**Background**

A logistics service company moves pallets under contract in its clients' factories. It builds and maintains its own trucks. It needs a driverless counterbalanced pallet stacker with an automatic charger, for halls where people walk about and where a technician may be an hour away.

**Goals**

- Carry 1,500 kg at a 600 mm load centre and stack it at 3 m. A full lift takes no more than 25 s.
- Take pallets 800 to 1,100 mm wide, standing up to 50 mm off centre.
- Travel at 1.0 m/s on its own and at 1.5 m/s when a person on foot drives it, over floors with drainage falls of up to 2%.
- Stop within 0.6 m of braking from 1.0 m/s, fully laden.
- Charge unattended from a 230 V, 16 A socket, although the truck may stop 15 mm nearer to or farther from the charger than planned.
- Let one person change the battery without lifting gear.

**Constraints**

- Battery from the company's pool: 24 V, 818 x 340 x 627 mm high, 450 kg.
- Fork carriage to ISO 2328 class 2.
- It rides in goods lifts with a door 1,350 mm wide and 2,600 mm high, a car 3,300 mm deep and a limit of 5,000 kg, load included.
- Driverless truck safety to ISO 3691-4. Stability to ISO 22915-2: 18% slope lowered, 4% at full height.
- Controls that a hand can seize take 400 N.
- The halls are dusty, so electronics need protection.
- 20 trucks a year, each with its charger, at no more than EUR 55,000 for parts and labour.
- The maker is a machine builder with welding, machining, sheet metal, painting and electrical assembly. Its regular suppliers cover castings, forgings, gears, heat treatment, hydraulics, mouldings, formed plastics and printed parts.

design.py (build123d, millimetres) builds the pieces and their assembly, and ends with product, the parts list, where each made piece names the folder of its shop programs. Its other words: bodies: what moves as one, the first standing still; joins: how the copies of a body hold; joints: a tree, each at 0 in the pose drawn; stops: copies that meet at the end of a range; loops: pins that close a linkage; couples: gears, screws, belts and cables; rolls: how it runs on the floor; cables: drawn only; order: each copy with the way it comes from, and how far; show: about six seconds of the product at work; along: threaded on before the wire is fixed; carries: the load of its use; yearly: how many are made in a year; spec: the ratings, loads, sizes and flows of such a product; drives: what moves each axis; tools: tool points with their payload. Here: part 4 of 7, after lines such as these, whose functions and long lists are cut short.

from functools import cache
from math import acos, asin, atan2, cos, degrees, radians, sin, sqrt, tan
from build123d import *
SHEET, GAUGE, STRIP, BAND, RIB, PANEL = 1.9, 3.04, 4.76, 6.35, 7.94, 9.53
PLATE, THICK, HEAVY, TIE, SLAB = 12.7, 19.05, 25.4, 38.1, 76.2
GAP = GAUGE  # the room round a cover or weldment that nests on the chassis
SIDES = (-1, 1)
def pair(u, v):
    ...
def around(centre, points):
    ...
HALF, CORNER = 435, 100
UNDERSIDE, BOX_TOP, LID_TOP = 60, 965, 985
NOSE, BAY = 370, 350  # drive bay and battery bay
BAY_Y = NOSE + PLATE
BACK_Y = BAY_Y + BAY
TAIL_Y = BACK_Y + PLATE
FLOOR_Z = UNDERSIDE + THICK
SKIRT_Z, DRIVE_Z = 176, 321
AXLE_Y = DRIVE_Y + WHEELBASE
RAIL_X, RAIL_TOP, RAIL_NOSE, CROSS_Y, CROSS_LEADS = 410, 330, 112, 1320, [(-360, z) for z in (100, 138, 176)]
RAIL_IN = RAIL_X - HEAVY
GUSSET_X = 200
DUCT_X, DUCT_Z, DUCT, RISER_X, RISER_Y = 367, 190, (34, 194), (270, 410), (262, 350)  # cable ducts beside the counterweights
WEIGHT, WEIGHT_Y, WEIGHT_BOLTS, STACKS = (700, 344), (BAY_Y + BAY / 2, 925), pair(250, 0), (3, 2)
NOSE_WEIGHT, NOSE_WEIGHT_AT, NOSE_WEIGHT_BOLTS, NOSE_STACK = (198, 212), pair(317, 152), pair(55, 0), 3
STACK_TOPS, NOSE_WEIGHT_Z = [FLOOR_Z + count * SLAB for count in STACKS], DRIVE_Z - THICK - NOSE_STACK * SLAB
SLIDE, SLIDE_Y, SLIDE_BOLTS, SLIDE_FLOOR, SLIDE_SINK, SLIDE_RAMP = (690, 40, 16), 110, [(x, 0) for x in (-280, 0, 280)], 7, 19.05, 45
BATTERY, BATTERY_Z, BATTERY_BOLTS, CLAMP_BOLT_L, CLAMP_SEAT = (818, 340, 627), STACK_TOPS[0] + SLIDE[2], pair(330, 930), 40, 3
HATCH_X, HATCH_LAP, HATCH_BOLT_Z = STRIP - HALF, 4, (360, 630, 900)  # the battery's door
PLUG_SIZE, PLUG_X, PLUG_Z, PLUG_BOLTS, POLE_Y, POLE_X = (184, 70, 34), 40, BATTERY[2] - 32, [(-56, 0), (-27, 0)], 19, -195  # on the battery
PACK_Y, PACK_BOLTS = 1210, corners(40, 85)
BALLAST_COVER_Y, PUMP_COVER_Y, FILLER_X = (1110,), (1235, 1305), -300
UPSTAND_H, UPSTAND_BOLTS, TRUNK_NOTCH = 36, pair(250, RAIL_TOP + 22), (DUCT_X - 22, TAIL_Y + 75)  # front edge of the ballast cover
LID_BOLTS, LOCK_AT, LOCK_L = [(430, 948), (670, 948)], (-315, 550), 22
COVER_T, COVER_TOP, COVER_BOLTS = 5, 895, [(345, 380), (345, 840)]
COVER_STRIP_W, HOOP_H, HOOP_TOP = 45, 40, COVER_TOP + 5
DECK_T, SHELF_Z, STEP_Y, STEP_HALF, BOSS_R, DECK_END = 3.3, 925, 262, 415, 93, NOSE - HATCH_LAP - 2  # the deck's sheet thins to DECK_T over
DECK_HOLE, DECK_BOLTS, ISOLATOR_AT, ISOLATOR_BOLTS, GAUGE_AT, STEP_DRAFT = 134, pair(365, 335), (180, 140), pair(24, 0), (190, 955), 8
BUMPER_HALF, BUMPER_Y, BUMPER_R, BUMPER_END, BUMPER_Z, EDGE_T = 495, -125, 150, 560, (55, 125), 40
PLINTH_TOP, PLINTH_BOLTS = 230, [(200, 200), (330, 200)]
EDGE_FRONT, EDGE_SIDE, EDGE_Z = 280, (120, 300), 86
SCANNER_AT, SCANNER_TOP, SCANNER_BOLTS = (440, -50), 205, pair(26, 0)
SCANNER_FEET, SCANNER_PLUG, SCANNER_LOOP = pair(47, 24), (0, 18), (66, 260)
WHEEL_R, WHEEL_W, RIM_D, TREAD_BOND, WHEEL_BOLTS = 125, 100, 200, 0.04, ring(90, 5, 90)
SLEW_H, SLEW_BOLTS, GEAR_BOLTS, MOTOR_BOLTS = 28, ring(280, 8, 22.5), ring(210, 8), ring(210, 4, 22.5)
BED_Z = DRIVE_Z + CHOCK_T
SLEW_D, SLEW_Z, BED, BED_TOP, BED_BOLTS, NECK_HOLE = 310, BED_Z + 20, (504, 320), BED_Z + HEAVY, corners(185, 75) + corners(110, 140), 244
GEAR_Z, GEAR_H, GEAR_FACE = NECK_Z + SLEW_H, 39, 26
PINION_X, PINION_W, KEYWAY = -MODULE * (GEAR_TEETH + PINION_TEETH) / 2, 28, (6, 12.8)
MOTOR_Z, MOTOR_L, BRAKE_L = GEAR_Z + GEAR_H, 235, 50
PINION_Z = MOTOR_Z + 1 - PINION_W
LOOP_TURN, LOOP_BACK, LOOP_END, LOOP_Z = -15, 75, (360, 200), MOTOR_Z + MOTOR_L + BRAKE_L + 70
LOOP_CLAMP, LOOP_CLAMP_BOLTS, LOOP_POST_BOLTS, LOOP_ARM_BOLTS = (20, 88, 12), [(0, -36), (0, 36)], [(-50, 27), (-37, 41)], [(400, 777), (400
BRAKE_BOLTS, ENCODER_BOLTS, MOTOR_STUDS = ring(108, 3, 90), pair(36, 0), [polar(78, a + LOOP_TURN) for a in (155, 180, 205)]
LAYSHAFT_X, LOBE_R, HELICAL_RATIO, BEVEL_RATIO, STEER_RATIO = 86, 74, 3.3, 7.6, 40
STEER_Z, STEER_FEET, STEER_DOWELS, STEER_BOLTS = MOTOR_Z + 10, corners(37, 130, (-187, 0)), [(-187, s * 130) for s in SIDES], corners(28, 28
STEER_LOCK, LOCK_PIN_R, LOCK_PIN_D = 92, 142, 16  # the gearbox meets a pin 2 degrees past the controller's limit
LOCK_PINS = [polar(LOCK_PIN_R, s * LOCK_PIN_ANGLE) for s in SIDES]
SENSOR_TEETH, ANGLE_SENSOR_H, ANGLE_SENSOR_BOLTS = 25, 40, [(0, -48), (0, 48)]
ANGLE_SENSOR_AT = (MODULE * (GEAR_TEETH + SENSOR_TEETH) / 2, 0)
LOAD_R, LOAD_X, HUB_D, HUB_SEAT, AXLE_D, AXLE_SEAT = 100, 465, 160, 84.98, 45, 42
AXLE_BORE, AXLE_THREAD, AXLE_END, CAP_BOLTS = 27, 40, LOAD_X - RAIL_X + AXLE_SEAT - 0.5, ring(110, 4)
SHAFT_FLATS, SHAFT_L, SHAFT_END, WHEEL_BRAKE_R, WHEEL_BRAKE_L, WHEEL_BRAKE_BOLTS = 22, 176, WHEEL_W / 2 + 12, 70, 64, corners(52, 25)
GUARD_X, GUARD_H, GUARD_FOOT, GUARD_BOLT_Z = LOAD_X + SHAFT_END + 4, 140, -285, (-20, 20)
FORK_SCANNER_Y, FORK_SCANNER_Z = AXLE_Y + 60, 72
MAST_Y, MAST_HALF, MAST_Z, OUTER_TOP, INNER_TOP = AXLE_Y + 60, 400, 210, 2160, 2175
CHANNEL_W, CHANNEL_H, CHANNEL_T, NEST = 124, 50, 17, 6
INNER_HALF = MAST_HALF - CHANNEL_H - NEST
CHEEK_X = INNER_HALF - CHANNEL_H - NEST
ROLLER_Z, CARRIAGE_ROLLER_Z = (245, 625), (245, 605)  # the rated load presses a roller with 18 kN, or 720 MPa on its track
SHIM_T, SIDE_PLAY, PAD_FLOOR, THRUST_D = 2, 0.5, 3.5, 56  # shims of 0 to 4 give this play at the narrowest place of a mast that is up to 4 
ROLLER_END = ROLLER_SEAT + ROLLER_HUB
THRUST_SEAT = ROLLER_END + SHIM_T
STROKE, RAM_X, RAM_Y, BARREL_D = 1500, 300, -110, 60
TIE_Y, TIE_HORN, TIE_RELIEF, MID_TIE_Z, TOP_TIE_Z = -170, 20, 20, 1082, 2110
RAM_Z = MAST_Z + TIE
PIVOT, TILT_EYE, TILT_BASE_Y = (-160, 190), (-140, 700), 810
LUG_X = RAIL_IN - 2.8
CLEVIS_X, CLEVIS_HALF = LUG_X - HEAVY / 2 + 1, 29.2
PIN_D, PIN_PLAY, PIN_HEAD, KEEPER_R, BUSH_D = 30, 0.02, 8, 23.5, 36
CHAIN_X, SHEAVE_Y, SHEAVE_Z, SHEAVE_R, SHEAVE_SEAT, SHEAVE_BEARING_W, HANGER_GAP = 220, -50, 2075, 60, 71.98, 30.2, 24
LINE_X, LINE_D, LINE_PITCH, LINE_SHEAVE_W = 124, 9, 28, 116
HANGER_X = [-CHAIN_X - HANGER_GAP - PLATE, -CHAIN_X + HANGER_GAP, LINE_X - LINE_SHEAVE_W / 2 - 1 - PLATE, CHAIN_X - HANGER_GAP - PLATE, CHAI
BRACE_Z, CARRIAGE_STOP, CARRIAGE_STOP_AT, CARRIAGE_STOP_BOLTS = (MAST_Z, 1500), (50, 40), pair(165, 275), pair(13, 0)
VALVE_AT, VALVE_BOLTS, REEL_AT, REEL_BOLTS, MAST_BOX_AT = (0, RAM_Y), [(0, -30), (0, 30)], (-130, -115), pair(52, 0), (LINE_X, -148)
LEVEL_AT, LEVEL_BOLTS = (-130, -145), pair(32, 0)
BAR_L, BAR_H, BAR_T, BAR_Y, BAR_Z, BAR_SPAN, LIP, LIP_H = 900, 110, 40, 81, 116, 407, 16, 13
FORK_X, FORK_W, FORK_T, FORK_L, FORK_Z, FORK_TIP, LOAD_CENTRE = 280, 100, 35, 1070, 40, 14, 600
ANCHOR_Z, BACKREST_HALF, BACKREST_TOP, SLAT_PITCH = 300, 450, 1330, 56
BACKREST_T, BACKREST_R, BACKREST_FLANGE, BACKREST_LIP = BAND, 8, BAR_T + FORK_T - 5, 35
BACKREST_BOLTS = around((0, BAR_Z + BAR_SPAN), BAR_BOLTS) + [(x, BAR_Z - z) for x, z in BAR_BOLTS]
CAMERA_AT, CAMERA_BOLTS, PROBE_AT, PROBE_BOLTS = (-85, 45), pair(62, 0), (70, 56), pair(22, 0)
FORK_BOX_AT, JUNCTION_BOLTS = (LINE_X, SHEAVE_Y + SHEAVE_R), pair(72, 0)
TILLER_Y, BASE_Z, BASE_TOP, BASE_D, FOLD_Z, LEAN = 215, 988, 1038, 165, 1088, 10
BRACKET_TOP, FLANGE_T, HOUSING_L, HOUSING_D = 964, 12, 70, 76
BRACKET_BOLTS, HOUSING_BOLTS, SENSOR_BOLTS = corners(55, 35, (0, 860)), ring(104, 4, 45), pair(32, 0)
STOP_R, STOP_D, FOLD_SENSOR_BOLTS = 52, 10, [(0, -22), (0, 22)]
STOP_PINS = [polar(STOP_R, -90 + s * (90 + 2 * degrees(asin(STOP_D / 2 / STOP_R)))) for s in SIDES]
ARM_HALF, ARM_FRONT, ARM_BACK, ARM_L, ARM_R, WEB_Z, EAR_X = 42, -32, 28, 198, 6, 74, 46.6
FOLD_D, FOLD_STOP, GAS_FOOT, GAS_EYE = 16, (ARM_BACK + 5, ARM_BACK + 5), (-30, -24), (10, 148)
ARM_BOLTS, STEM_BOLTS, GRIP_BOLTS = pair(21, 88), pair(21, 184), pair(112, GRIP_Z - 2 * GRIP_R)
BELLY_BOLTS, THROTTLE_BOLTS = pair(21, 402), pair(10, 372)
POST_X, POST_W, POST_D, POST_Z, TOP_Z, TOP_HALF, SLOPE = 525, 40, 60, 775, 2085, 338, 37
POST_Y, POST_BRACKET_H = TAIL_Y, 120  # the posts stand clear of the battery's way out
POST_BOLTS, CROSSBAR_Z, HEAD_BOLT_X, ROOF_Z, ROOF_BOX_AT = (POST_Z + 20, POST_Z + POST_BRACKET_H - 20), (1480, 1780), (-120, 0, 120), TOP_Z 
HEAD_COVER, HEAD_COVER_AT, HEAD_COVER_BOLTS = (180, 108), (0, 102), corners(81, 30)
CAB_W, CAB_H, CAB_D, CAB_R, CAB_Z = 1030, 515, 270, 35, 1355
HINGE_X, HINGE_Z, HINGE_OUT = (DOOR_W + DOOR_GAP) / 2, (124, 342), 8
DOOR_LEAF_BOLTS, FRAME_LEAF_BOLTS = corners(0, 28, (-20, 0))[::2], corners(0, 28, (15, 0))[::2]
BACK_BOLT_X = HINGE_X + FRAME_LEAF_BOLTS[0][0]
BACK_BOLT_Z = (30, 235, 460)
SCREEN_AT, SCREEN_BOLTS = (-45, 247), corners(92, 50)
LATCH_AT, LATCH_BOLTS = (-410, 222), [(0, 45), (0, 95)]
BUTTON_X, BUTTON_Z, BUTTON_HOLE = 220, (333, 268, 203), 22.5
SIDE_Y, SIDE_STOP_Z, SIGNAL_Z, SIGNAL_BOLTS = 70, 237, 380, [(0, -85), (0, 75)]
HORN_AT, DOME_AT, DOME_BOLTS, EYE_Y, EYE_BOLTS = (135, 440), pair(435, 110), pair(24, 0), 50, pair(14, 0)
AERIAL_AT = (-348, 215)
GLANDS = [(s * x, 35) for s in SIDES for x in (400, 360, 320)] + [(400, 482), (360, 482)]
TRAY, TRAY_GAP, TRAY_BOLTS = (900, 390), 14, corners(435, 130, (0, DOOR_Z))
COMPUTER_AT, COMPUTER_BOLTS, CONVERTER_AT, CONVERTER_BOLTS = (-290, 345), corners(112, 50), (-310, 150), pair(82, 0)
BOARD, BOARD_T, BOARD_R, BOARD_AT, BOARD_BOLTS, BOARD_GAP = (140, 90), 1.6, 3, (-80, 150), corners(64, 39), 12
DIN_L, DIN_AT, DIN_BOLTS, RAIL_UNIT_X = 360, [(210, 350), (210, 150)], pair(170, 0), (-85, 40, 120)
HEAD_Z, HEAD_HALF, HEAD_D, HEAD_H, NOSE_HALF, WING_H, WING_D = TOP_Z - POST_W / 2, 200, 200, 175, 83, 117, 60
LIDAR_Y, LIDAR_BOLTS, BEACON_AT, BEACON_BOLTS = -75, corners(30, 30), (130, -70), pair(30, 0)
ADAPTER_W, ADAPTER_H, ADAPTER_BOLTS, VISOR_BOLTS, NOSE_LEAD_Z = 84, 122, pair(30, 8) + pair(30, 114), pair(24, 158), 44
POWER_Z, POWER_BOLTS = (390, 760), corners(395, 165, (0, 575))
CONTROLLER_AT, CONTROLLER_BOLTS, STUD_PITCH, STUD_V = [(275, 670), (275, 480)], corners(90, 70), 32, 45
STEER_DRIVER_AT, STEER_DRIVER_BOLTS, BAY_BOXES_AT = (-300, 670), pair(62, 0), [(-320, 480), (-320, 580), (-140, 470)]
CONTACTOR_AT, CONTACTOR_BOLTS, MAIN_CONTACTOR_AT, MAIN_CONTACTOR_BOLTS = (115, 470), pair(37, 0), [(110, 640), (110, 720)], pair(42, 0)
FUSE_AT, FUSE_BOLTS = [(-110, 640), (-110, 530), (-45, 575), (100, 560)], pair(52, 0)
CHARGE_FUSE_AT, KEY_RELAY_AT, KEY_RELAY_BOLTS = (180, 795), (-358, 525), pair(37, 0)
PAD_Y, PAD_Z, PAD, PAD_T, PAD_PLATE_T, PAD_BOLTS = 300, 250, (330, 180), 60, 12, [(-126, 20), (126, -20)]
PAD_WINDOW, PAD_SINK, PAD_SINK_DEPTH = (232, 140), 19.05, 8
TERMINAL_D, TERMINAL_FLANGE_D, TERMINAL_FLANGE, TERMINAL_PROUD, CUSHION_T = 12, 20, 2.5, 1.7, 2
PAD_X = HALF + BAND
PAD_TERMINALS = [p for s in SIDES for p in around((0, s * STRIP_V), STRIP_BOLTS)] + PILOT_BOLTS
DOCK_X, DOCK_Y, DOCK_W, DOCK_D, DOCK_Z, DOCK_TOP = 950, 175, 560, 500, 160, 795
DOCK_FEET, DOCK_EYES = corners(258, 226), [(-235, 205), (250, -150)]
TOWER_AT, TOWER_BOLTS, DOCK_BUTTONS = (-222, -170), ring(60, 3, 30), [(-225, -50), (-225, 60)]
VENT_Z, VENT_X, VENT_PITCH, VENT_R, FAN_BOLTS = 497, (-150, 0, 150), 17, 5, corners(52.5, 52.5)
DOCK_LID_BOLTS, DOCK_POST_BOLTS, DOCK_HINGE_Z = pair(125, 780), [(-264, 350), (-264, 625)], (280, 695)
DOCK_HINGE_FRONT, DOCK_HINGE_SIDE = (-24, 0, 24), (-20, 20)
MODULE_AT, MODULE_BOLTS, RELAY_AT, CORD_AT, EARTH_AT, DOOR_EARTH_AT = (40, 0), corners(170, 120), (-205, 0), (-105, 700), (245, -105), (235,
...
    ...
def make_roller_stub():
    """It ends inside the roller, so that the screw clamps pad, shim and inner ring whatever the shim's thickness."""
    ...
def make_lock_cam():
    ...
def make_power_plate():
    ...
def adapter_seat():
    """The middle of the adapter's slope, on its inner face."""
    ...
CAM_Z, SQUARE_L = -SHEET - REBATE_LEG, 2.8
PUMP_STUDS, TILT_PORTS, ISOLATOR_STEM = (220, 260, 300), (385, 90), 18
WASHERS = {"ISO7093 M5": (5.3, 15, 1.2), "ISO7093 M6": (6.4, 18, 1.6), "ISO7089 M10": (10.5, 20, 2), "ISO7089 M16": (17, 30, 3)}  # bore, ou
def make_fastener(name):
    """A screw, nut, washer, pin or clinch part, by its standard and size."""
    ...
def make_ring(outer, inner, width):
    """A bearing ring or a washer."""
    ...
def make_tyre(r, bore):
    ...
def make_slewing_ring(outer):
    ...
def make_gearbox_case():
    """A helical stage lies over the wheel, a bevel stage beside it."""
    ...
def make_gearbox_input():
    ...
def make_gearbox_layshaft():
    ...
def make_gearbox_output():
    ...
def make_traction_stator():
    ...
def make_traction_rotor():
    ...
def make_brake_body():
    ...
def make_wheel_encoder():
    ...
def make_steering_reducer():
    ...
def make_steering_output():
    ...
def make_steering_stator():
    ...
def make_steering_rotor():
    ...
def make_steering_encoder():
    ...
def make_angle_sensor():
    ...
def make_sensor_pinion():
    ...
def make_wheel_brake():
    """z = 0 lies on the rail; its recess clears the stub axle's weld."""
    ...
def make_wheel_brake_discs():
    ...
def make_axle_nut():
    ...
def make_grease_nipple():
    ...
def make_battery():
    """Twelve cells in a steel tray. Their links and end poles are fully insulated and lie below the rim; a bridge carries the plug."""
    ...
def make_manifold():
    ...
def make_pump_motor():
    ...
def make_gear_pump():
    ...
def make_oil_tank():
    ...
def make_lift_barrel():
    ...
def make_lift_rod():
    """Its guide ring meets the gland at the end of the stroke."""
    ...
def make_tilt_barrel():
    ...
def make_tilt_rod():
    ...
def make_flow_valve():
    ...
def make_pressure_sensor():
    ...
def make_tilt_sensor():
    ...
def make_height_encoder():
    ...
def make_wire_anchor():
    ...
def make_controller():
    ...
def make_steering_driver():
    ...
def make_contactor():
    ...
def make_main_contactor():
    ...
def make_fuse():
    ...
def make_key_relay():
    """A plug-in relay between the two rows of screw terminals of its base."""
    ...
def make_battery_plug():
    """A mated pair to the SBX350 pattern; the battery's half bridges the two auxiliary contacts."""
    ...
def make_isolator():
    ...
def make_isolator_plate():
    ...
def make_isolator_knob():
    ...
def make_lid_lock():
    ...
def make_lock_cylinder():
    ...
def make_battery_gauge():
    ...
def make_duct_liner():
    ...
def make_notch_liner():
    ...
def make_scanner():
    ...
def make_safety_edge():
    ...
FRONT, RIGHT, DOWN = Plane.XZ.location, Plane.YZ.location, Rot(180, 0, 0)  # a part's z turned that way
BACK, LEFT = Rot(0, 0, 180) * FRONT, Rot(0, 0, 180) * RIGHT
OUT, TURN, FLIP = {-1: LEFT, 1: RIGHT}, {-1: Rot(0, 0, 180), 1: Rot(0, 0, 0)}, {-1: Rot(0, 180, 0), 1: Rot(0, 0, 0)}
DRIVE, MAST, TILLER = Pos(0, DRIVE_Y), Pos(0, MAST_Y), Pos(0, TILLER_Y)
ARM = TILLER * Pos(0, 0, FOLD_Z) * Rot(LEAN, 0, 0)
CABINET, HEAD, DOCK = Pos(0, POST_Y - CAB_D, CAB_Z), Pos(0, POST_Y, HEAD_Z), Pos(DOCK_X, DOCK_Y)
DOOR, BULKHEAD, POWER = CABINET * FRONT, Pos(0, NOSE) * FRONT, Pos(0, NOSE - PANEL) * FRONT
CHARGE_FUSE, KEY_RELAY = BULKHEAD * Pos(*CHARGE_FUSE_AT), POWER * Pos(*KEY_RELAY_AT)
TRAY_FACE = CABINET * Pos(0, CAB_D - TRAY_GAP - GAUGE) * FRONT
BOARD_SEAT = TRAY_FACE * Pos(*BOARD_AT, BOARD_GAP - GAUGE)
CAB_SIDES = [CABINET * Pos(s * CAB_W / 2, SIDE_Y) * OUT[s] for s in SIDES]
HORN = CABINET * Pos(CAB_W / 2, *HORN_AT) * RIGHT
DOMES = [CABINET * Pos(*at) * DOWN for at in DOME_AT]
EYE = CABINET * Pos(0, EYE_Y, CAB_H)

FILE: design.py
GLAND_SEATS = [CABINET * Pos(x, CAB_D, z) * BACK for x, z in GLANDS] + [DOCK * Pos(DOCK_W / 2, *CORD_AT) * RIGHT]
GAUGE_FACE = Pos(GAUGE_AT[0], STEP_Y + (GAUGE_AT[1] - SHELF_Z) * tan(radians(STEP_DRAFT)), GAUGE_AT[1]) * Rot(90 - STEP_DRAFT, 0, 0)
ISOLATOR, LOCK = Pos(*ISOLATOR_AT, SHELF_Z - DECK_T - BAND), Pos(*LOCK_AT, LID_TOP) * Rot(0, 0, -90)
CORNER_SEATS = [corner_seat(s) for s in SIDES]
HEAD_NOSE = HEAD * Pos(0, -HEAD_D)
ADAPTER = HEAD_NOSE * adapter_seat()
SCANNERS = [seat * Pos(0, 0, SCANNER_TOP) * DOWN for seat in CORNER_SEATS] + [ADAPTER * Pos(0, 0, GAUGE), Pos(0, FORK_SCANNER_Y, FORK_SCANNER_Z)]
LIDAR, BEACON = HEAD * Pos(0, LIDAR_Y, HEAD_H), HEAD * Pos(*BEACON_AT) * DOWN
HEAD_HATCH = HEAD * Pos(HEAD_COVER_AT[0], 0, HEAD_COVER_AT[1]) * BACK
WHEEL = DRIVE * Pos(0, 0, WHEEL_R) * RIGHT
MOTOR = DRIVE * Pos(0, 0, MOTOR_Z)
BRAKE = MOTOR * Pos(0, 0, MOTOR_L)
LOOP_POST = BRAKE * Pos(0, 0, BRAKE_L) * Rot(0, 0, LOOP_TURN)
TURNING_CLAMP, FIXED_CLAMP = DRIVE * Rot(0, 0, LOOP_TURN) * Pos(-LOOP_BACK, 0, LOOP_Z) * FRONT, Pos(*LOOP_END, LOOP_Z) * LEFT  # the loop leaves each along its x
STEER = DRIVE * Pos(PINION_X, 0, STEER_Z + BAND)
PINION = DRIVE * Pos(PINION_X, 0, PINION_Z)
ANGLE_SENSOR = DRIVE * Pos(*ANGLE_SENSOR_AT, BED_TOP)
HUBS = [Pos(s * LOAD_X, AXLE_Y, LOAD_R) * OUT[s] for s in SIDES]
AXLE_BEARINGS = [hub * Pos(0, 0, z) for hub in HUBS for z in (-AXLE_SEAT, AXLE_SEAT - 19)]
WHEEL_BRAKES = [Pos(s * RAIL_IN, AXLE_Y, LOAD_R) * OUT[-s] for s in SIDES]
PACK, SLIDES = Pos(0, PACK_Y, FLOOR_Z), [Pos(0, WEIGHT_Y[0] + s * SLIDE_Y, STACK_TOPS[0]) for s in SIDES]
RAMS = [MAST * Pos(s * RAM_X, RAM_Y, RAM_Z) * TURN[-s] for s in SIDES]
STUBS = [MAST * Pos(s * x, 0, z) * OUT[s] for x, heights in ((INNER_HALF, ROLLER_Z), (CHEEK_X, CARRIAGE_ROLLER_Z)) for s in SIDES for z in heights]
SHEAVES = [MAST * Pos(s * CHAIN_X, SHEAVE_Y, SHEAVE_Z) * OUT[s] for s in SIDES]

SHEAVE_PINS = [MAST * Pos(HANGER_X[1] + PLATE, SHEAVE_Y, SHEAVE_Z) * RIGHT, MAST * Pos(HANGER_X[2], SHEAVE_Y, SHEAVE_Z) * LEFT]
JOINT_POINTS = [(MAST_Y + PIVOT[0], PIVOT[1]), (TILT_BASE_Y, TILT_EYE[1]), (MAST_Y + TILT_EYE[0], TILT_EYE[1])]
BUSHES = [Pos(s * LUG_X, *at) * OUT[s] for at in JOINT_POINTS for s in SIDES]
PINS = [Pos(s * RAIL_X, *JOINT_POINTS[0]) * OUT[s] * Rot(0, 0, s * 90) for s in SIDES] + [Pos(s * (CLEVIS_X + CLEVIS_HALF), *at) * OUT[s] for at in JOINT_POINTS[1:] for s in SIDES]
ANCHORS = [MAST * Pos(s * CHAIN_X, SHEAVE_Y + k * SHEAVE_R, z) for k, z in ((-1, MID_TIE_Z + TIE), (1, ANCHOR_Z + THICK)) for s in SIDES]
FORKS = [MAST * Pos(s * FORK_X, BAR_Y + BAR_T) for s in SIDES]
VALVE, REEL = MAST * Pos(*VALVE_AT, RAM_Z), MAST * Pos(*REEL_AT, MID_TIE_Z + TIE)
LEVEL, PRESSURE, WIRE_END = MAST * Pos(*LEVEL_AT, RAM_Z), VALVE * Pos(0, -16, 72) * FRONT, MAST * Pos(*REEL_AT, INNER_TOP) * DOWN
CAMERA, PROBE, FORK_BOX = (MAST * Pos(*at, ANCHOR_Z + THICK) for at in (CAMERA_AT, PROBE_AT, FORK_BOX_AT))
MAST_BOX, ROOF_BOX = MAST * Pos(*MAST_BOX_AT, RAM_Z), Pos(0, POST_Y + POST_D) * Pos(*ROOF_BOX_AT, ROOF_Z + STRIP)
SENSOR_BOX, SUPPLY_BOX, STOP_BOX = BAY_BOXES = [POWER * Pos(*at) for at in BAY_BOXES_AT]
BATTERY_SEAT, LATCH = Pos(0, BAY_Y + BATTERY[1] / 2, BATTERY_Z), DOOR * Pos(*LATCH_AT)
PLUG = BATTERY_SEAT * Pos(PLUG_X, 0, PLUG_Z)
HOUSING = TILLER * Pos(0, 0, BRACKET_TOP)
TILLER_BEARINGS = [HOUSING * Pos(0, 0, z) for z in (FLANGE_T - 15, -HOUSING_L)]
GAS_LEAN = Rot(-degrees(atan2(GAS_EYE[0] - GAS_FOOT[0], GAS_EYE[1] - GAS_FOOT[1])), 0, 0)
GAS_TUBE, GAS_ROD = ARM * Pos(0, *GAS_EYE) * GAS_LEAN, ARM * Pos(0, *GAS_FOOT) * GAS_LEAN
FOLD_SENSOR = ARM * Pos(STRIP - ARM_HALF, 0) * RIGHT
CARRIAGE_STOPS = [MAST * Pos(x, PLATE - CHANNEL_W / 2, z) * BACK for x, z in CARRIAGE_STOP_AT]
PAD_SEAT = Pos(PAD_X, PAD_Y, PAD_Z) * RIGHT
PAD_FACE = PAD_SEAT * Pos(0, 0, PAD_T + PAD_PLATE_T)
COLLECTOR_SEAT = DOCK * Pos(-DOCK_W / 2, COLLECTOR_Y, PAD_Z) * LEFT
BRUSH = COLLECTOR_SEAT * Pos(0, 0, SPACER_T + COLLECTOR_T)
DOCK_FACE, DOCK_FLOOR, DOCK_LID = DOCK * Pos(0, -DOCK_D / 2) * FRONT, DOCK * Pos(0, 0, DOCK_Z + BAND), DOCK * Pos(0, 0, DOCK_TOP)
DOCK_SIDE, MAINS_PLUG = DOCK * Pos(DOCK_W / 2, 0) * RIGHT, DOCK * Pos(DOCK_W / 2 + 230, -330, 26) * RIGHT
AERIALS, DOCK_SENSOR = [CABINET * Pos(*AERIAL_AT, CAB_H), DOCK_LID * Pos(*DOCK_AERIAL_AT)], DOCK * Pos(-DOCK_W / 2, *DOCK_SENSOR_AT) * LEFT
EARTHS = [DOCK_FLOOR * Pos(*EARTH_AT), DOCK_FACE * Pos(*DOOR_EARTH_AT, -SHEET) * DOWN]
HINGE_FRONT_HOLES = [(DOCK_W / 2 - 14, z + k) for z in DOCK_HINGE_Z for k in DOCK_HINGE_FRONT]
HINGE_SIDE_HOLES = [(14 - DOCK_D / 2, z + k) for z in DOCK_HINGE_Z for k in DOCK_HINGE_SIDE]


def on(seat, points=((0, 0),), z=0):
    """Places on a seat, facing the way that it faces."""
    return [seat * Pos(u, v, z) for u, v in points]


def under(seat, points=((0, 0),), z=0):
    """Places behind a seat, facing the other way."""
    return [place * DOWN for place in on(seat, points, z)]


def flanks(x, points):
    """Places on both sides of the truck, facing outward; points are (y, z)."""
    return [Pos(s * x, *p) * OUT[s] for s in SIDES for p in points]


def keeper(place):
    return on(place, [(0, KEEPER_R)], PIN_HEAD)


PANEL_SEATS = {  # what is held in a 22.5 hole by its nut: seat and thickness of the panel
    "door": [(DOOR * Pos(BUTTON_X, z), SHEET) for z in BUTTON_Z],
    "sides": [(side * Pos(0, SIDE_STOP_Z), SHEET) for side in CAB_SIDES] + [(HORN, SHEET)],
    "gauge": [(GAUGE_FACE, DECK_T)],
    "lock": [(LOCK, GAUGE)],
    "charger": [(DOCK_LID * Pos(*at), GAUGE) for at in DOCK_BUTTONS],
    "aerial": [(AERIALS[0], SHEET)],
    "dock fittings": [(AERIALS[1], GAUGE), (DOCK_SENSOR, SHEET)],
}
TERMINALS = under(PAD_FACE, PAD_TERMINALS, -PAD_PLATE_T - TERMINAL_PROUD)
POST_SEATS = [p for z in POST_BOLTS for p in on(Pos(0, POST_Y) * FRONT, pair(POST_X, z))]
HEAD_SEATS = on(Pos(0, POST_Y + POST_D) * BACK, [(x, TOP_Z) for x in HEAD_BOLT_X])

# Every set of fasteners: standard part, the body it rides on, its places. Screws and plain nuts are set with medium-strength threadlocker, but for the earth joints.
FIXINGS = {
    "counterweights": ("ISO4017 M16x250", "truck", on(Pos(0, WEIGHT_Y[0], STACK_TOPS[0]), WEIGHT_BOLTS)),
    "rear weights": ("ISO4017 M16x180", "truck", on(Pos(0, WEIGHT_Y[1], STACK_TOPS[1]), WEIGHT_BOLTS)),
    "nose weights": ("ISO4017 M16x250", "truck", [p for at in NOSE_WEIGHT_AT for p in under(Pos(*at, NOSE_WEIGHT_Z), NOSE_WEIGHT_BOLTS)]),
    "battery slides": ("ISO4762 M6x16", "truck", [p for slide in SLIDES for p in on(slide, SLIDE_BOLTS, SLIDE_FLOOR)]),
    # Their tips bear in upright slots in the tray's rim, above the cells, and clamp it to the front bulkhead.
    "battery": (f"ISO4017 M12x{CLAMP_BOLT_L}", "truck", on(Pos(0, BAY_Y + BATTERY[1] - CLAMP_SEAT + CLAMP_BOLT_L) * BACK, BATTERY_BOLTS)),
    "battery locks": ("ISO4032 M12", "truck", on(Pos(0, TAIL_Y) * BACK, BATTERY_BOLTS)),
    "battery door": ("ISO7380 M6x16", "truck", [Pos(-HALF, y + PLATE / 2, z) * LEFT for y in (NOSE, BACK_Y) for z in HATCH_BOLT_Z]),
    "steering bed": ("ISO4762 M12x45", "truck", on(DRIVE, BED_BOLTS, BED_TOP)),
    "steering dowels": ("ISO2338 8x20", "truck", on(DRIVE, STEER_DOWELS, BED_TOP - 12)),
    "steering stops": (f"ISO8734 {LOCK_PIN_D}x55", "truck", under(DRIVE, LOCK_PINS, SLEW_Z - 1)),
    "angle sensor": ("ISO7380 M5x12", "truck", on(ANGLE_SENSOR, ANGLE_SENSOR_BOLTS, 4)),
    "slewing ring": ("ISO4762 M12x45", "truck", on(DRIVE, SLEW_BOLTS, SLEW_Z + SLEW_H)),
    "ring gear": ("ISO4762 M10x70", "drive unit", on(DRIVE, GEAR_BOLTS, MOTOR_Z - 11)),
    "drive wheel": ("ISO4017 M12x30", "drive wheel", under(WHEEL, WHEEL_BOLTS)),
    "traction motor": ("ISO4762 M8x25", "drive unit", on(MOTOR, MOTOR_BOLTS, 12)),
    "brake": ("ISO4762 M6x60", "drive unit", on(BRAKE, BRAKE_BOLTS, BRAKE_L)),
    "wheel encoder": ("ISO7380 M4x8", "drive unit", on(BRAKE, ENCODER_BOLTS, BRAKE_L + 3)),
    "loop post": ("ISO7380 M5x12", "drive unit", on(LOOP_POST, LOOP_POST_BOLTS, GAUGE)),
    "turning clamp": ("ISO7380 M5x35", "drive unit", on(TURNING_CLAMP, LOOP_CLAMP_BOLTS, LOOP_CLAMP[2])),
    "loop arm": ("ISO4762 M6x16", "truck", on(BULKHEAD, LOOP_ARM_BOLTS, STRIP)),
    "fixed clamp": ("ISO7380 M5x35", "truck", on(FIXED_CLAMP, LOOP_CLAMP_BOLTS, LOOP_CLAMP[2])),
    "steering motor": ("ISO4762 M6x16", "truck", under(STEER, STEER_BOLTS, -BAND)),
    "pinion": ("ISO4762 M6x16", "steering pinion", under(PINION, z=-2)),
    "steering bracket": ("ISO4762 M10x25", "truck", on(DRIVE, STEER_FEET, BED_TOP + BAND)),
    "left cap": ("ISO7380 M8x20", "left wheel", on(HUBS[0], CAP_BOLTS, WHEEL_W / 2 + 6)),
    "right cap": ("ISO7380 M8x20", "right wheel", on(HUBS[1], CAP_BOLTS, WHEEL_W / 2 + 6)),
    "wheel brakes": ("ISO4762 M8x80", "truck", [p for brake in WHEEL_BRAKES for p in on(brake, WHEEL_BRAKE_BOLTS, WHEEL_BRAKE_L)]),
    "wheel guards": ("ISO4017 M10x25", "truck", flanks(RAIL_X + RIB, [(AXLE_Y + GUARD_FOOT, LOAD_R + z) for z in GUARD_BOLT_Z])
                     + on(Pos(0, AXLE_Y + RAIL_NOSE + RIB, LOAD_R) * BACK, rail_bolts(GUARD_BOLT_Z))),
    "fork scanner": ("ISO7380 M5x16", "truck", under(SCANNERS[3], SCANNER_BOLTS, -RIB)),
    "power pack": ("ISO4762 M10x25", "truck", on(PACK, PACK_BOLTS, 12)),
    "controllers": ("ISO4762 M6x16", "truck", [p for at in CONTROLLER_AT for p in on(POWER, around(at, CONTROLLER_BOLTS), 8)]),
    "steering driver": ("ISO7380 M6x12", "truck", on(POWER, around(STEER_DRIVER_AT, STEER_DRIVER_BOLTS), 4)),
    "contactors": ("ISO7380 M6x12", "truck", on(POWER, around(CONTACTOR_AT, CONTACTOR_BOLTS) + [p for at in MAIN_CONTACTOR_AT for p in around(at, MAIN_CONTACTOR_BOLTS)], 3)),
    "fuses": ("ISO4762 M6x16", "truck", [p for at in FUSE_AT for p in on(POWER, around(at, FUSE_BOLTS), 8)]),
    "charge fuse": ("ISO4762 M6x16", "truck", on(CHARGE_FUSE, FUSE_BOLTS, 8)),
    "key relay": ("ISO7380 M5x12", "truck", on(KEY_RELAY, KEY_RELAY_BOLTS, 4)),
    "power plate": ("ISO4762 M8x20", "truck", on(POWER, POWER_BOLTS)),
    "battery plug": ("ISO4762 M6x45", "truck", on(PLUG, PLUG_BOLTS, PLUG_SIZE[2])),
    "tiller bracket": ("ISO4762 M10x20", "truck", on(POWER, BRACKET_BOLTS)),
    "tiller housing": ("ISO4762 M6x16", "truck", on(HOUSING, HOUSING_BOLTS, FLANGE_T - 6.5)),
    "tiller stops": ("ISO2338 10x22", "truck", on(HOUSING, STOP_PINS)),
    "tiller striker": ("ISO2338 10x22", "tiller", under(TILLER, [(0, -STOP_R)], BASE_Z + 12)),
    "fold sensor": ("ISO7380 M4x12", "tiller arm", under(FOLD_SENSOR, FOLD_SENSOR_BOLTS, -STRIP)),
    "tiller sensor": ("ISO4762 M4x12", "truck", under(HOUSING, SENSOR_BOLTS, -HOUSING_L - 4)),
    "fold pin": ("ISO2338 16x140", "tiller", [ARM * Pos(-70, 0, 0) * RIGHT]),
    "fold stop": ("ISO2338 10x140", "tiller", [ARM * Pos(-70, *FOLD_STOP) * RIGHT]),
    "gas spring foot": ("ISO2338 6x16", "tiller", [ARM * Pos(-8, *GAS_FOOT) * RIGHT]),
    "gas spring eye": ("ISO2338 8x85", "tiller arm", [ARM * Pos(-42.5, *GAS_EYE) * RIGHT]),
    "tiller head": ("ISO4762 M5x70", "tiller arm", on(ARM * Pos(0, ARM_FRONT) * FRONT, ARM_BOLTS + STEM_BOLTS)),
    "tiller head nuts": ("ISO7040 M5", "tiller arm", on(ARM * Pos(0, ARM_BACK) * BACK, ARM_BOLTS + STEM_BOLTS)),
    "grips": ("ISO7380 M5x50", "tiller arm", on(ARM * Pos(0, -19) * FRONT, GRIP_BOLTS)),
    "grip nuts": ("ISO7040 M5", "tiller arm", on(ARM * Pos(0, 19) * BACK, GRIP_BOLTS)),
    "throttle": ("ISO4762 M4x70", "tiller arm", on(ARM * Pos(0, ARM_BACK + 2) * BACK, THROTTLE_BOLTS)),
    "belly switch": ("ISO4762 M4x12", "tiller arm", on(ARM * Pos(0, ARM_FRONT) * FRONT, BELLY_BOLTS)),
    "inner rollers": ("ISO7380 M8x20", "inner mast", [stub * Pos(0, 0, THRUST_SEAT + PAD_FLOOR) for stub in STUBS[:4]]),
    "carriage rollers": ("ISO7380 M8x20", "carriage", [stub * Pos(0, 0, THRUST_SEAT + PAD_FLOOR) for stub in STUBS[4:]]),
    "carriage stops": ("ISO4762 M8x35", "inner mast", [p for stop in CARRIAGE_STOPS for p in on(stop, CARRIAGE_STOP_BOLTS, HEAVY)]),
    "lift barrels": ("ISO4762 M12x60", "mast", [p for ram in RAMS for p in under(ram, z=-TIE)]),
    "lift rods": ("ISO4762 M12x45", "inner mast", on(MAST, around((0, RAM_Y), pair(RAM_X, 0)), INNER_TOP + HEAVY)),
    "sheave pins": ("ISO4762 M8x20", "inner mast", [p for place in SHEAVE_PINS for p in keeper(place)]),
    "mast pivots": ("ISO4762 M8x20", "truck", keeper(PINS[0]) + keeper(PINS[1])),
    "left tilt base": ("ISO4762 M8x20", "left tilt barrel", keeper(PINS[2])),
    "right tilt base": ("ISO4762 M8x20", "right tilt barrel", keeper(PINS[3])),
    "left tilt eye": ("ISO4762 M8x20", "left tilt rod", keeper(PINS[4])),
    "right tilt eye": ("ISO4762 M8x20", "right tilt rod", keeper(PINS[5])),
    "mast anchor seats": ("ISO4032 M16", "mast", ANCHORS[:2]),
    "mast anchors": ("ISO4032 M16", "mast", [p for anchor in ANCHORS[:2] for p in under(anchor, z=-TIE)]),
    "carriage anchor seats": ("ISO4032 M16", "carriage", ANCHORS[2:]),
    "carriage anchors": ("ISO4032 M16", "carriage", [p for anchor in ANCHORS[2:] for p in under(anchor, z=-THICK)]),
    "mast fittings": ("ISO4762 M6x16", "mast", on(VALVE, VALVE_BOLTS, 8) + on(REEL, REEL_BOLTS, 8)),
    "carriage fittings": ("ISO7380 M5x12", "carriage", on(CAMERA, CAMERA_BOLTS, 4) + on(PROBE, PROBE_BOLTS, 4) + on(FORK_BOX, JUNCTION_BOLTS, 4)),
    "mast box": ("ISO7380 M5x12", "mast", on(MAST_BOX, JUNCTION_BOLTS, 4) + on(LEVEL, LEVEL_BOLTS, 4)),
    "bay box": ("ISO7380 M5x12", "truck", [p for box in BAY_BOXES for p in on(box, JUNCTION_BOLTS, 4)]),
    "roof box": ("ISO7380 M5x10", "truck", on(ROOF_BOX, JUNCTION_BOLTS, 4)),
    "backrest": ("ISO4017 M10x25", "carriage", on(MAST * Pos(0, BAR_Y - BACKREST_T) * FRONT, BACKREST_BOLTS)),
    "safety edge": ("ISO7380 M6x12", "truck", under(Pos(0, BUMPER_Y + STRIP) * FRONT, pair(EDGE_FRONT, EDGE_Z)) + [p * DOWN for p in flanks(BUMPER_HALF - STRIP, [(y, EDGE_Z) for y in EDGE_SIDE])]),
    "corner scanners": ("ISO7380 M5x12", "truck", [p for seat in SCANNERS[:2] for p in under(seat, SCANNER_BOLTS, -STRIP)]),
    "scanner brackets": ("ISO7380 M6x12", "truck", [p for seat in CORNER_SEATS for p in on(seat, SCANNER_FEET, BUMPER_Z[1] + STRIP)]),
    "bumper": ("ISO7380 M8x20", "truck", flanks(PAD_X, PLINTH_BOLTS)),
    "contact strips": ("ISO7380 M6x25", "truck", [seat * Pos(0, 0, TERMINAL_FLANGE) for seat in TERMINALS]),
    "charging pad": ("ISO4762 M6x80", "truck", on(PAD_FACE, PAD_BOLTS, -PAD_SINK_DEPTH)),
    "drive cover": ("ISO7380 M6x16", "truck", flanks(HALF, COVER_BOLTS)),
    "top deck": ("ISO7380 M6x12", "truck", on(Pos(0, 0, LID_TOP), DECK_BOLTS)),
    "isolator": ("ISO7380 M5x20", "truck", on(ISOLATOR, ISOLATOR_BOLTS, BAND + DECK_T + 2)),
    "battery lid": ("ISO7380 M6x12", "truck", on(Pos(HALF + GAUGE, 0) * RIGHT, LID_BOLTS)),
    "lock cam": ("ISO7380 M5x10", "lid lock", under(LOCK, z=-LOCK_L - GAUGE)),
    "rail covers": ("ISO7380 M6x12", "truck", on(Pos(0, 0, RAIL_TOP + GAUGE), rail_bolts(BALLAST_COVER_Y + PUMP_COVER_Y)) + on(Pos(0, TAIL_Y + GAUGE) * BACK, UPSTAND_BOLTS)),
    "posts": ("ISO4017 M10x75", "truck", POST_SEATS),
    "cabinet": ("ISO4762 M8x25", "truck", [p for z in CROSSBAR_Z for p in on(Pos(0, POST_Y + 15) * BACK, pair(BACK_BOLT_X, z))]),
    "cabinet back": ("ISO7380 M5x10", "truck", [p for z in BACK_BOLT_Z for p in on(CABINET * Pos(0, CAB_D) * BACK, pair(BACK_BOLT_X, z))]),
    "latch cam": ("ISO7380 M5x10", "latch", under(LATCH, z=CAM_Z - GAUGE)),
    "tray standoffs": ("STANDOFF M5x14", "truck", on(TRAY_FACE, TRAY_BOLTS, -GAUGE - TRAY_GAP)),
    "tray": ("ISO7380 M5x10", "truck", on(TRAY_FACE, TRAY_BOLTS)),
    "tray devices": ("ISO7380 M4x10", "truck", on(TRAY_FACE, around(COMPUTER_AT, COMPUTER_BOLTS) + around(CONVERTER_AT, CONVERTER_BOLTS), 3)),
    "rails": ("ISO7380 M4x8", "truck", [p for at in DIN_AT for p in on(TRAY_FACE, around(at, DIN_BOLTS), 1)]),
    "board standoffs": ("STANDOFF M3x12", "truck", on(BOARD_SEAT, BOARD_BOLTS, -BOARD_GAP)),
    "board": ("ISO7380 M3x6", "truck", on(BOARD_SEAT, BOARD_BOLTS, BOARD_T)),
    "signal bars": ("ISO7380 M4x8", "truck", [p for side in CAB_SIDES for p in under(side, around((0, SIGNAL_Z), SIGNAL_BOLTS), -SHEET)]),
    "dome lamps": ("ISO7380 M4x8", "truck", [p for dome in DOMES for p in under(dome, DOME_BOLTS, -SHEET)]),
    "obstacle camera": ("ISO7380 M4x8", "truck", under(EYE, EYE_BOLTS, -SHEET)),
    "frame leaves": ("ISO7380 M5x8", "truck", [p for z in HINGE_Z for p in under(DOOR, around((HINGE_X, z), FRAME_LEAF_BOLTS), -SHEET)]),
    "door leaves": ("ISO7380 M5x8", "door", [p for z in HINGE_Z for p in under(DOOR, around((HINGE_X, z), DOOR_LEAF_BOLTS), -SHEET)]),
    "door fittings": ("ISO7380 M4x8", "door", under(DOOR, around(SCREEN_AT, SCREEN_BOLTS) + around(LATCH_AT, LATCH_BOLTS), -SHEET)),
    "sensor head": ("ISO4762 M6x70", "truck", HEAD_SEATS),
    "lidar": ("ISO7380 M5x12", "truck", on(LIDAR, LIDAR_BOLTS, 5)),
    "beacon": ("ISO7380 M4x10", "truck", on(BEACON, BEACON_BOLTS, 3)),
    "head cover": ("ISO7380 M4x10", "truck", on(HEAD_HATCH, HEAD_COVER_BOLTS, SHEET)),
    "nose scanner": ("ISO7380 M5x10", "truck", under(ADAPTER, SCANNER_BOLTS)),
    "scanner adapter": ("ISO7380 M5x10", "truck", on(HEAD_NOSE * FRONT, ADAPTER_BOLTS, GAUGE)),
    "visor": ("ISO7380 M5x8", "truck", on(HEAD_NOSE * FRONT, VISOR_BOLTS, SHEET)),
    "foot seats": ("ISO4032 M12", "charger", under(DOCK_FLOOR, DOCK_FEET, -BAND)),
    "feet": ("ISO4032 M12", "charger", on(DOCK_FLOOR, DOCK_FEET)),
    "eye bolts": ("ISO4032 M10", "charger", under(DOCK_LID, DOCK_EYES, -GAUGE)),
    "charger module": ("ISO7380 M6x10", "charger", on(DOCK_FLOOR, around(MODULE_AT, MODULE_BOLTS) + around(RELAY_AT, CONTACTOR_BOLTS), 3)),
    "earth": ("ISO7380 M6x10", "charger", on(EARTHS[0], z=1.7)),
    "earth stud": ("STUD M6x12", "charger", on(EARTHS[1], z=-SHEET)),
    "earth nut": ("ISO4032 M6", "charger", on(EARTHS[1], z=1.7)),
    "tower": ("ISO7380 M5x12", "charger", on(DOCK_LID, around(TOWER_AT, TOWER_BOLTS), 5)),
    "brush": ("ISO7380 M6x30", "charger", under(BRUSH, BRUSH_BOLTS, -COLLECTOR_T)),
    "collector": ("ISO4762 M6x65", "charger", on(BRUSH, COLLECTOR_BOLTS)),
    "fan": ("ISO7380 M4x8", "charger", on(DOCK_FACE, around((0, VENT_Z), FAN_BOLTS))),
    "door top": ("ISO7380 M5x8", "charger", on(DOCK_FACE, DOCK_LID_BOLTS)),
    "door side": ("ISO7380 M5x8", "charger", on(DOCK_FACE, DOCK_POST_BOLTS)),
    "hinge fronts": ("ISO7380 M4x8", "charger", on(DOCK_FACE, HINGE_FRONT_HOLES, 2)),
    "hinge sides": ("ISO7380 M4x8", "charger", on(DOCK_SIDE, HINGE_SIDE_HOLES, 2)),
}
CLINCHED = {  # screws that go into clinch nuts: the sheet that holds the nuts, and all that they clamp
    "tray devices": ("Equipment tray", 3 + GAUGE), "rails": ("Equipment tray", 1 + GAUGE), "sensor head": ("Head floor", POST_D + GAUGE), "beacon": ("Head floor", 3 + GAUGE),
    "lidar": ("Head roof", 5 + GAUGE), "scanner adapter": ("Head wall", 2 * GAUGE), "visor": ("Head wall", SHEET + GAUGE), "tower": ("Charger lid", 5 + GAUGE),
    "door top": ("Charger lid", SHEET + GAUGE), "door side": ("Charger post", SHEET + 3), "collector": ("Charger shell", COLLECTOR_T + SPACER_T + SHEET),
    "hinge sides": ("Charger shell", 2 + SHEET), "hinge fronts": ("Charger door", 2 + SHEET), "head cover": ("Head floor", SHEET + GAUGE), "turning clamp": ("Loop post", 2 * LOOP_CLAMP[2] + GAUGE),
}
WASHED = {  # screws and nuts that lie on washers: large ones on plastics
    "counterweights": "ISO7089", "posts": "ISO7089", "contact strips": "ISO7093", "charging pad": "ISO7093", "drive cover": "ISO7093", "top deck": "ISO7093", "rail covers": "ISO7093",
    "tiller head nuts": "ISO7093", "grips": "ISO7093", "grip nuts": "ISO7093", "brush": "ISO7093", "collector": "ISO7093", "rear weights": "ISO7089", "nose weights": "ISO7089",
    "battery slides": "ISO7093", "turning clamp": "ISO7093", "fixed clamp": "ISO7093",
}


def thread_of(standard):
    return standard.split()[1].split("x")[0]


for use, (_, grip) in CLINCHED.items():
    screw, body, seats = FIXINGS[use]
    FIXINGS[f"{use} nuts"] = (f"CLINCH {thread_of(screw)}", body, [seat * Pos(0, 0, -grip) * DOWN for seat in seats])
for use, kind in WASHED.items():
    screw, body, seats = FIXINGS[use]
    washer = f"{kind} {thread_of(screw)}"
    FIXINGS[use], FIXINGS[f"{use} washers"] = (screw, body, [seat * Pos(0, 0, WASHERS[washer][2]) for seat in seats]), (washer, body, seats)
KINDS = {"ISO4762": "Cap screw", "ISO7380": "Button screw", "ISO4017": "Bolt", "ISO4032": "Nut", "ISO7040": "Lock nut", "ISO7089": "Washer", "ISO7093": "Large washer",
         "ISO2338": "Dowel", "ISO8734": "Dowel", "STUD": "Clinch stud", "CLINCH": "Clinch nut", "STANDOFF": "Standoff"}


def fasteners(standard):
    """Every copy of one standard part, in the order of FIXINGS."""
    return [place * make_fastener(standard) for kind, _, places in FIXINGS.values() if kind == standard for place in places]


def piece_of(standard):
    return f"{KINDS[standard.split()[0]]} {standard.split()[1]}"


def fixed(use):
    """The names of the copies in one set of fasteners."""
    standard, _, places = FIXINGS[use]
    earlier = list(FIXINGS.values())[: list(FIXINGS).index(use)]
    first = sum(len(others) for kind, _, others in earlier if kind == standard) + 1
    return [f"{piece_of(standard)}-{first + k}" for k in range(len(places))]


if __name__ == "__main__":
    assembly = Compound(children=[
        Pos(0, BAY_Y + BAY / 2, UNDERSIDE) * make_bay_floor(),  # Bay floor-1
        Pos(0, NOSE) * make_front_bulkhead(),  # Front bulkhead-1
        Pos(0, BACK_Y) * make_rear_bulkhead(),  # Rear bulkhead-1
        Pos(HALF - PLATE / 2, BAY_Y) * make_side_plate(),  # Side plate-1
        Pos(PLATE / 2 - HALF, BAY_Y) * make_side_sill(),  # Side sill-1
        Pos(HATCH_X, 0) * make_battery_door(),  # Battery door-1
        *[Pos(0, TAIL_Y, POST_Z + POST_BRACKET_H / 2) * FLIP[s] * make_post_bracket() for s in SIDES],  # Post bracket
        DRIVE * Pos(0, 0, DRIVE_Z) * make_drive_plate(),  # Drive plate-1
        *[Pos(s * GUSSET_X, NOSE, DRIVE_Z - THICK) * make_gusset() for s in SIDES],  # Gusset
        make_skirt(),  # Skirt-1
        *[Pos(s * (RAIL_X - HEAVY / 2), AXLE_Y) * make_rail() for s in SIDES],  # Rail
        Pos(0, TAIL_Y, UNDERSIDE) * make_rear_floor(),  # Rear floor-1
        Pos(0, CROSS_Y) * make_cross_plate(),  # Cross plate-1
        SCANNERS[3] * make_scanner_shelf(),  # Scanner shelf-1
        *[Pos(s * (LUG_X - HEAVY / 2), *JOINT_POINTS[1]) * make_tilt_lug() for s in SIDES],  # Tilt lug

        *[Pos(s * (LUG_X + PLATE / 2), TAIL_Y, RAIL_TOP) * make_tilt_stay() for s in SIDES],  # Tilt stay
        *[Pos(s * (HALF - COVER_T - BAND / 2), NOSE) * make_cover_strip() for s in SIDES],  # Cover strip
        *[Pos(0, 0, z) * make_cover_hoop() for z in (DRIVE_Z, HOOP_TOP - HOOP_H)],  # Cover hoop
        Pos(ISOLATOR_AT[0], NOSE, SHELF_Z - DECK_T) * make_isolator_bracket(),  # Isolator bracket-1
        *[Pos(s * DUCT_X, y, DUCT_Z) * make_duct_liner() for y in (NOSE, BACK_Y) for s in SIDES],  # Duct liner
        Pos(0, NOSE) * make_notch_liner(),  # Notch liner-1
        *[Pos(x, NOSE, LID_TOP - DECK_T) * make_deck_bracket() for x, _ in DECK_BOLTS],  # Deck bracket
        *[place * make_stub_axle() for place in flanks(RAIL_X, [(AXLE_Y, LOAD_R)])],  # Stub axle
        *[Pos(0, y, FLOOR_Z + k * SLAB) * make_counterweight() for y, count in zip(WEIGHT_Y, STACKS) for k in range(count)],  # Counterweight
        *[Pos(*at, DRIVE_Z - THICK - (k + 1) * SLAB) * make_nose_weight() for k in range(NOSE_STACK) for at in NOSE_WEIGHT_AT],  # Nose weight
        *[place * make_battery_slide() for place in SLIDES],  # Battery slide
        BATTERY_SEAT * make_battery(),  # Battery-1
        make_drive_cover(),  # Drive cover-1
        make_top_deck(),  # Top deck-1
        make_battery_lid(),  # Battery lid-1
        make_ballast_cover(),  # Ballast cover-1
        make_pump_cover(),  # Pump cover-1
        ISOLATOR * make_isolator(),  # Isolator-1
        ISOLATOR * Pos(0, 0, BAND + DECK_T) * make_isolator_plate(),  # Isolator plate-1
        ISOLATOR * Pos(0, 0, ISOLATOR_STEM) * make_isolator_knob(),  # Isolator knob-1
        GAUGE_FACE * make_battery_gauge(),  # Battery gauge-1
        LOCK * make_lid_lock(),  # Lid lock-1
        LOCK * make_lock_cylinder(),  # Lock cylinder-1
        LOCK * Pos(0, 0, -LOCK_L - GAUGE) * make_lock_cam(),  # Lock cam-1
        Pos(0, 0, BUMPER_Z[1]) * make_bumper_deck(),  # Bumper deck-1
        make_bumper_band(),  # Bumper band-1
        make_plinth(),  # Plinth-1
        *[Pos(s * (HALF - GAP / 2), 0) * make_plinth_shim() for s in SIDES],  # Plinth shim
        make_safety_edge(),  # Safety edge-1
        *[seat * make_scanner_bracket() for seat in CORNER_SEATS],  # Scanner bracket
        *[seat * make_scanner() for seat in SCANNERS],  # Safety scanner
        *[seat * Pos(0, 0, 30) * make_ring(76, 64, 9) for seat in SCANNERS],  # Scanner collar
        DRIVE * Pos(0, 0, DRIVE_Z) * make_resin_chock(),  # Resin chock-1
        DRIVE * Pos(0, 0, BED_Z) * make_steering_bed(),  # Steering bed-1
        DRIVE * Pos(0, 0, SLEW_Z) * make_slewing_ring(True),  # Slewing outer ring-1
        DRIVE * Pos(0, 0, SLEW_Z) * make_slewing_ring(False),  # Slewing inner ring-1
        DRIVE * make_gearbox_case(),  # Gearbox case-1
        DRIVE * make_gearbox_input(),  # Gearbox input-1
        DRIVE * Pos(LAYSHAFT_X, 0) * make_gearbox_layshaft(),  # Gearbox layshaft-1
        DRIVE * make_gearbox_output(),  # Gearbox output-1
        WHEEL * make_drive_rim(),  # Drive rim-1
        WHEEL * make_tyre(WHEEL_R, RIM_D),  # Drive tyre-1
        DRIVE * Pos(0, 0, GEAR_Z) * make_ring_gear(),  # Ring gear-1
        MOTOR * make_traction_stator(),  # Traction stator-1
        MOTOR * make_traction_rotor(),  # Traction rotor-1
        BRAKE * make_brake_body(),  # Brake body-1
        BRAKE * Pos(0, 0, 6.1) * make_ring(92, 20, 10),  # Brake disc-1
        BRAKE * Pos(0, 0, BRAKE_L) * make_wheel_encoder(),  # Wheel encoder-1
        LOOP_POST * make_loop_post(),  # Loop post-1
        make_loop_arm(),  # Loop arm-1
        *[clamp * half * make_loop_clamp() for clamp in (TURNING_CLAMP, FIXED_CLAMP) for half in FLIP.values()],  # Loop clamp
        DRIVE * make_steering_bracket(),  # Steering bracket-1
        STEER * make_steering_reducer(),  # Steering reducer-1
        STEER * make_steering_output(),  # Steering output-1
        STEER * make_steering_stator(),  # Steering stator-1
        STEER * make_steering_rotor(),  # Steering rotor-1
        STEER * make_steering_encoder(),  # Steering encoder-1
        PINION * make_steering_pinion(),  # Steering pinion-1
        PINION * DOWN * make_ring(24, 6.4, 2),  # Pinion washer-1
        ANGLE_SENSOR * make_angle_sensor(),  # Angle sensor-1
        ANGLE_SENSOR * make_sensor_pinion(),  # Sensor pinion-1
        *[hub * make_wheel_hub() for hub in HUBS],  # Wheel hub
        *[hub * make_tyre(LOAD_R, HUB_D) for hub in HUBS],  # Load tyre
        *[place * make_ring(58, AXLE_D, 19) for place in AXLE_BEARINGS],  # Wheel bearing inner
        *[place * make_ring(85, 58.1, 19) for place in AXLE_BEARINGS],  # Wheel bearing outer
        *[hub * Pos(0, 0, 19 - AXLE_SEAT) * make_axle_spacer() for hub in HUBS],  # Axle spacer
        *[hub * Pos(0, 0, AXLE_SEAT) * make_axle_nut() for hub in HUBS],  # Axle nut
        *[hub * Pos(0, 0, WHEEL_W / 2) * make_axle_cap() for hub in HUBS],  # Axle cap
        *[hub * Pos(0, 0, SHAFT_END) * make_brake_shaft() for hub in HUBS],  # Brake shaft
        *[place * make_wheel_brake() for place in WHEEL_BRAKES],  # Wheel brake
        *[place * make_wheel_brake_discs() for place in WHEEL_BRAKES],  # Wheel brake discs
        *[Pos(0, AXLE_Y, LOAD_R) * FLIP[s] * make_wheel_guard() for s in SIDES],  # Wheel guard
        PACK * make_manifold(),  # Valve manifold-1
        PACK * make_pump_motor(),  # Pump motor-1
        PACK * make_gear_pump(),  # Gear pump-1
        PACK * make_oil_tank(),  # Oil tank-1
        POWER * make_power_plate(),  # Power plate-1
        *[place * make_controller() for place in on(POWER, CONTROLLER_AT)],  # Motor controller
        POWER * Pos(*STEER_DRIVER_AT) * make_steering_driver(),  # Steering driver-1
        *[place * make_contactor() for place in on(POWER, [CONTACTOR_AT]) + on(DOCK_FLOOR, [RELAY_AT])],  # Contactor
        *[place * make_main_contactor() for place in on(POWER, MAIN_CONTACTOR_AT)],  # Main contactor
        POWER * Pos(*FUSE_AT[0]) * make_fuse(),  # Main fuse-1
        POWER * Pos(*FUSE_AT[1]) * make_fuse(),  # Auxiliary fuse-1
        POWER * Pos(*FUSE_AT[2]) * make_fuse(),  # Steering fuse-1
        POWER * Pos(*FUSE_AT[3]) * make_fuse(),  # Pump fuse-1
        CHARGE_FUSE * make_fuse(),  # Charge fuse-1
        KEY_RELAY * make_key_relay(),  # Key relay-1
        PLUG * make_battery_plug(),  # Battery plug-1
        *[MAST * Pos(s * MAST_HALF, 0, MAST_Z) * Rot(0, 0, s * 90) * make_outer_channel() for s in SIDES],  # Outer channel
        *[MAST * Pos(s * (LUG_X - HEAVY / 2), 0) * make_mast_cheek() for s in SIDES],  # Mast cheek
        MAST * Pos(0, 0, MAST_Z) * make_foot_tie(),  # Foot tie-1
        MAST * Pos(0, 0, MID_TIE_Z) * make_middle_tie(),  # Middle tie-1
        MAST * Pos(0, 0, TOP_TIE_Z) * make_top_tie(),  # Top tie-1
        *[ram * make_lift_barrel() for ram in RAMS],  # Lift barrel
        *[ram * make_lift_rod() for ram in RAMS],  # Lift rod
        VALVE * make_flow_valve(),  # Flow valve-1
        REEL * make_height_encoder(),  # Height encoder-1
        WIRE_END * make_wire_anchor(),  # Wire anchor-1
        LEVEL * make_tilt_sensor(),  # Tilt sensor-1
        PRESSURE * make_pressure_sensor(),  # Pressure sensor-1
        *[place * make_pivot_bush() for place in BUSHES],  # Pivot bush
        *[place * make_pivot_pin() for place in PINS],  # Pivot pin
        *[place * Pos(0, 0, PIN_HEAD) * make_grease_nipple() for place in PINS],  # Grease nipple
        *[Pos(s * CLEVIS_X, *JOINT_POINTS[1]) * make_tilt_barrel() for s in SIDES],  # Tilt barrel
        *[Pos(s * CLEVIS_X, *JOINT_POINTS[2]) * make_tilt_rod() for s in SIDES],  # Tilt rod
        *[MAST * Pos(s * INNER_HALF, 0, MAST_Z) * Rot(0, 0, s * 90) * make_inner_channel() for s in SIDES],  # Inner channel
        *[MAST * Pos(0, -CHANNEL_W / 2, z) * make_inner_brace() for z in BRACE_Z],  # Inner brace
        *[place * make_carriage_stop() for place in CARRIAGE_STOPS],  # Carriage stop
        MAST * Pos(0, 0, INNER_TOP) * make_mast_head(),  # Mast head-1
        *[MAST * Pos(x, SHEAVE_Y, SHEAVE_Z) * make_sheave_hanger() for x in HANGER_X],  # Sheave hanger
        *[place * make_chain_sheave() for place in SHEAVES],  # Chain sheave
        *[place * Pos(0, 0, -SHEAVE_BEARING_W / 2) * make_ring(44, PIN_D, SHEAVE_BEARING_W) for place in SHEAVES],  # Sheave bearing inner
        *[place * Pos(0, 0, -SHEAVE_BEARING_W / 2) * make_ring(72, 44.1, SHEAVE_BEARING_W) for place in SHEAVES],  # Sheave bearing outer
        *[place * turn * Pos(0, 0, SHEAVE_BEARING_W / 2) * make_sheave_spacer() for place in SHEAVES for turn in (Pos(), DOWN)],  # Sheave spacer
        MAST * Pos(LINE_X, SHEAVE_Y, SHEAVE_Z) * RIGHT * make_line_sheave(),  # Line sheave-1
        SHEAVE_PINS[0] * make_short_sheave_pin(),  # Short sheave pin-1
        SHEAVE_PINS[1] * make_long_sheave_pin(),  # Long sheave pin-1
        *[stub * make_roller_stub() for stub in STUBS],  # Roller stub
        *[stub * Pos(0, 0, ROLLER_END) * make_ring(THRUST_D, 8.4, SHIM_T) for stub in STUBS],  # Roller shim
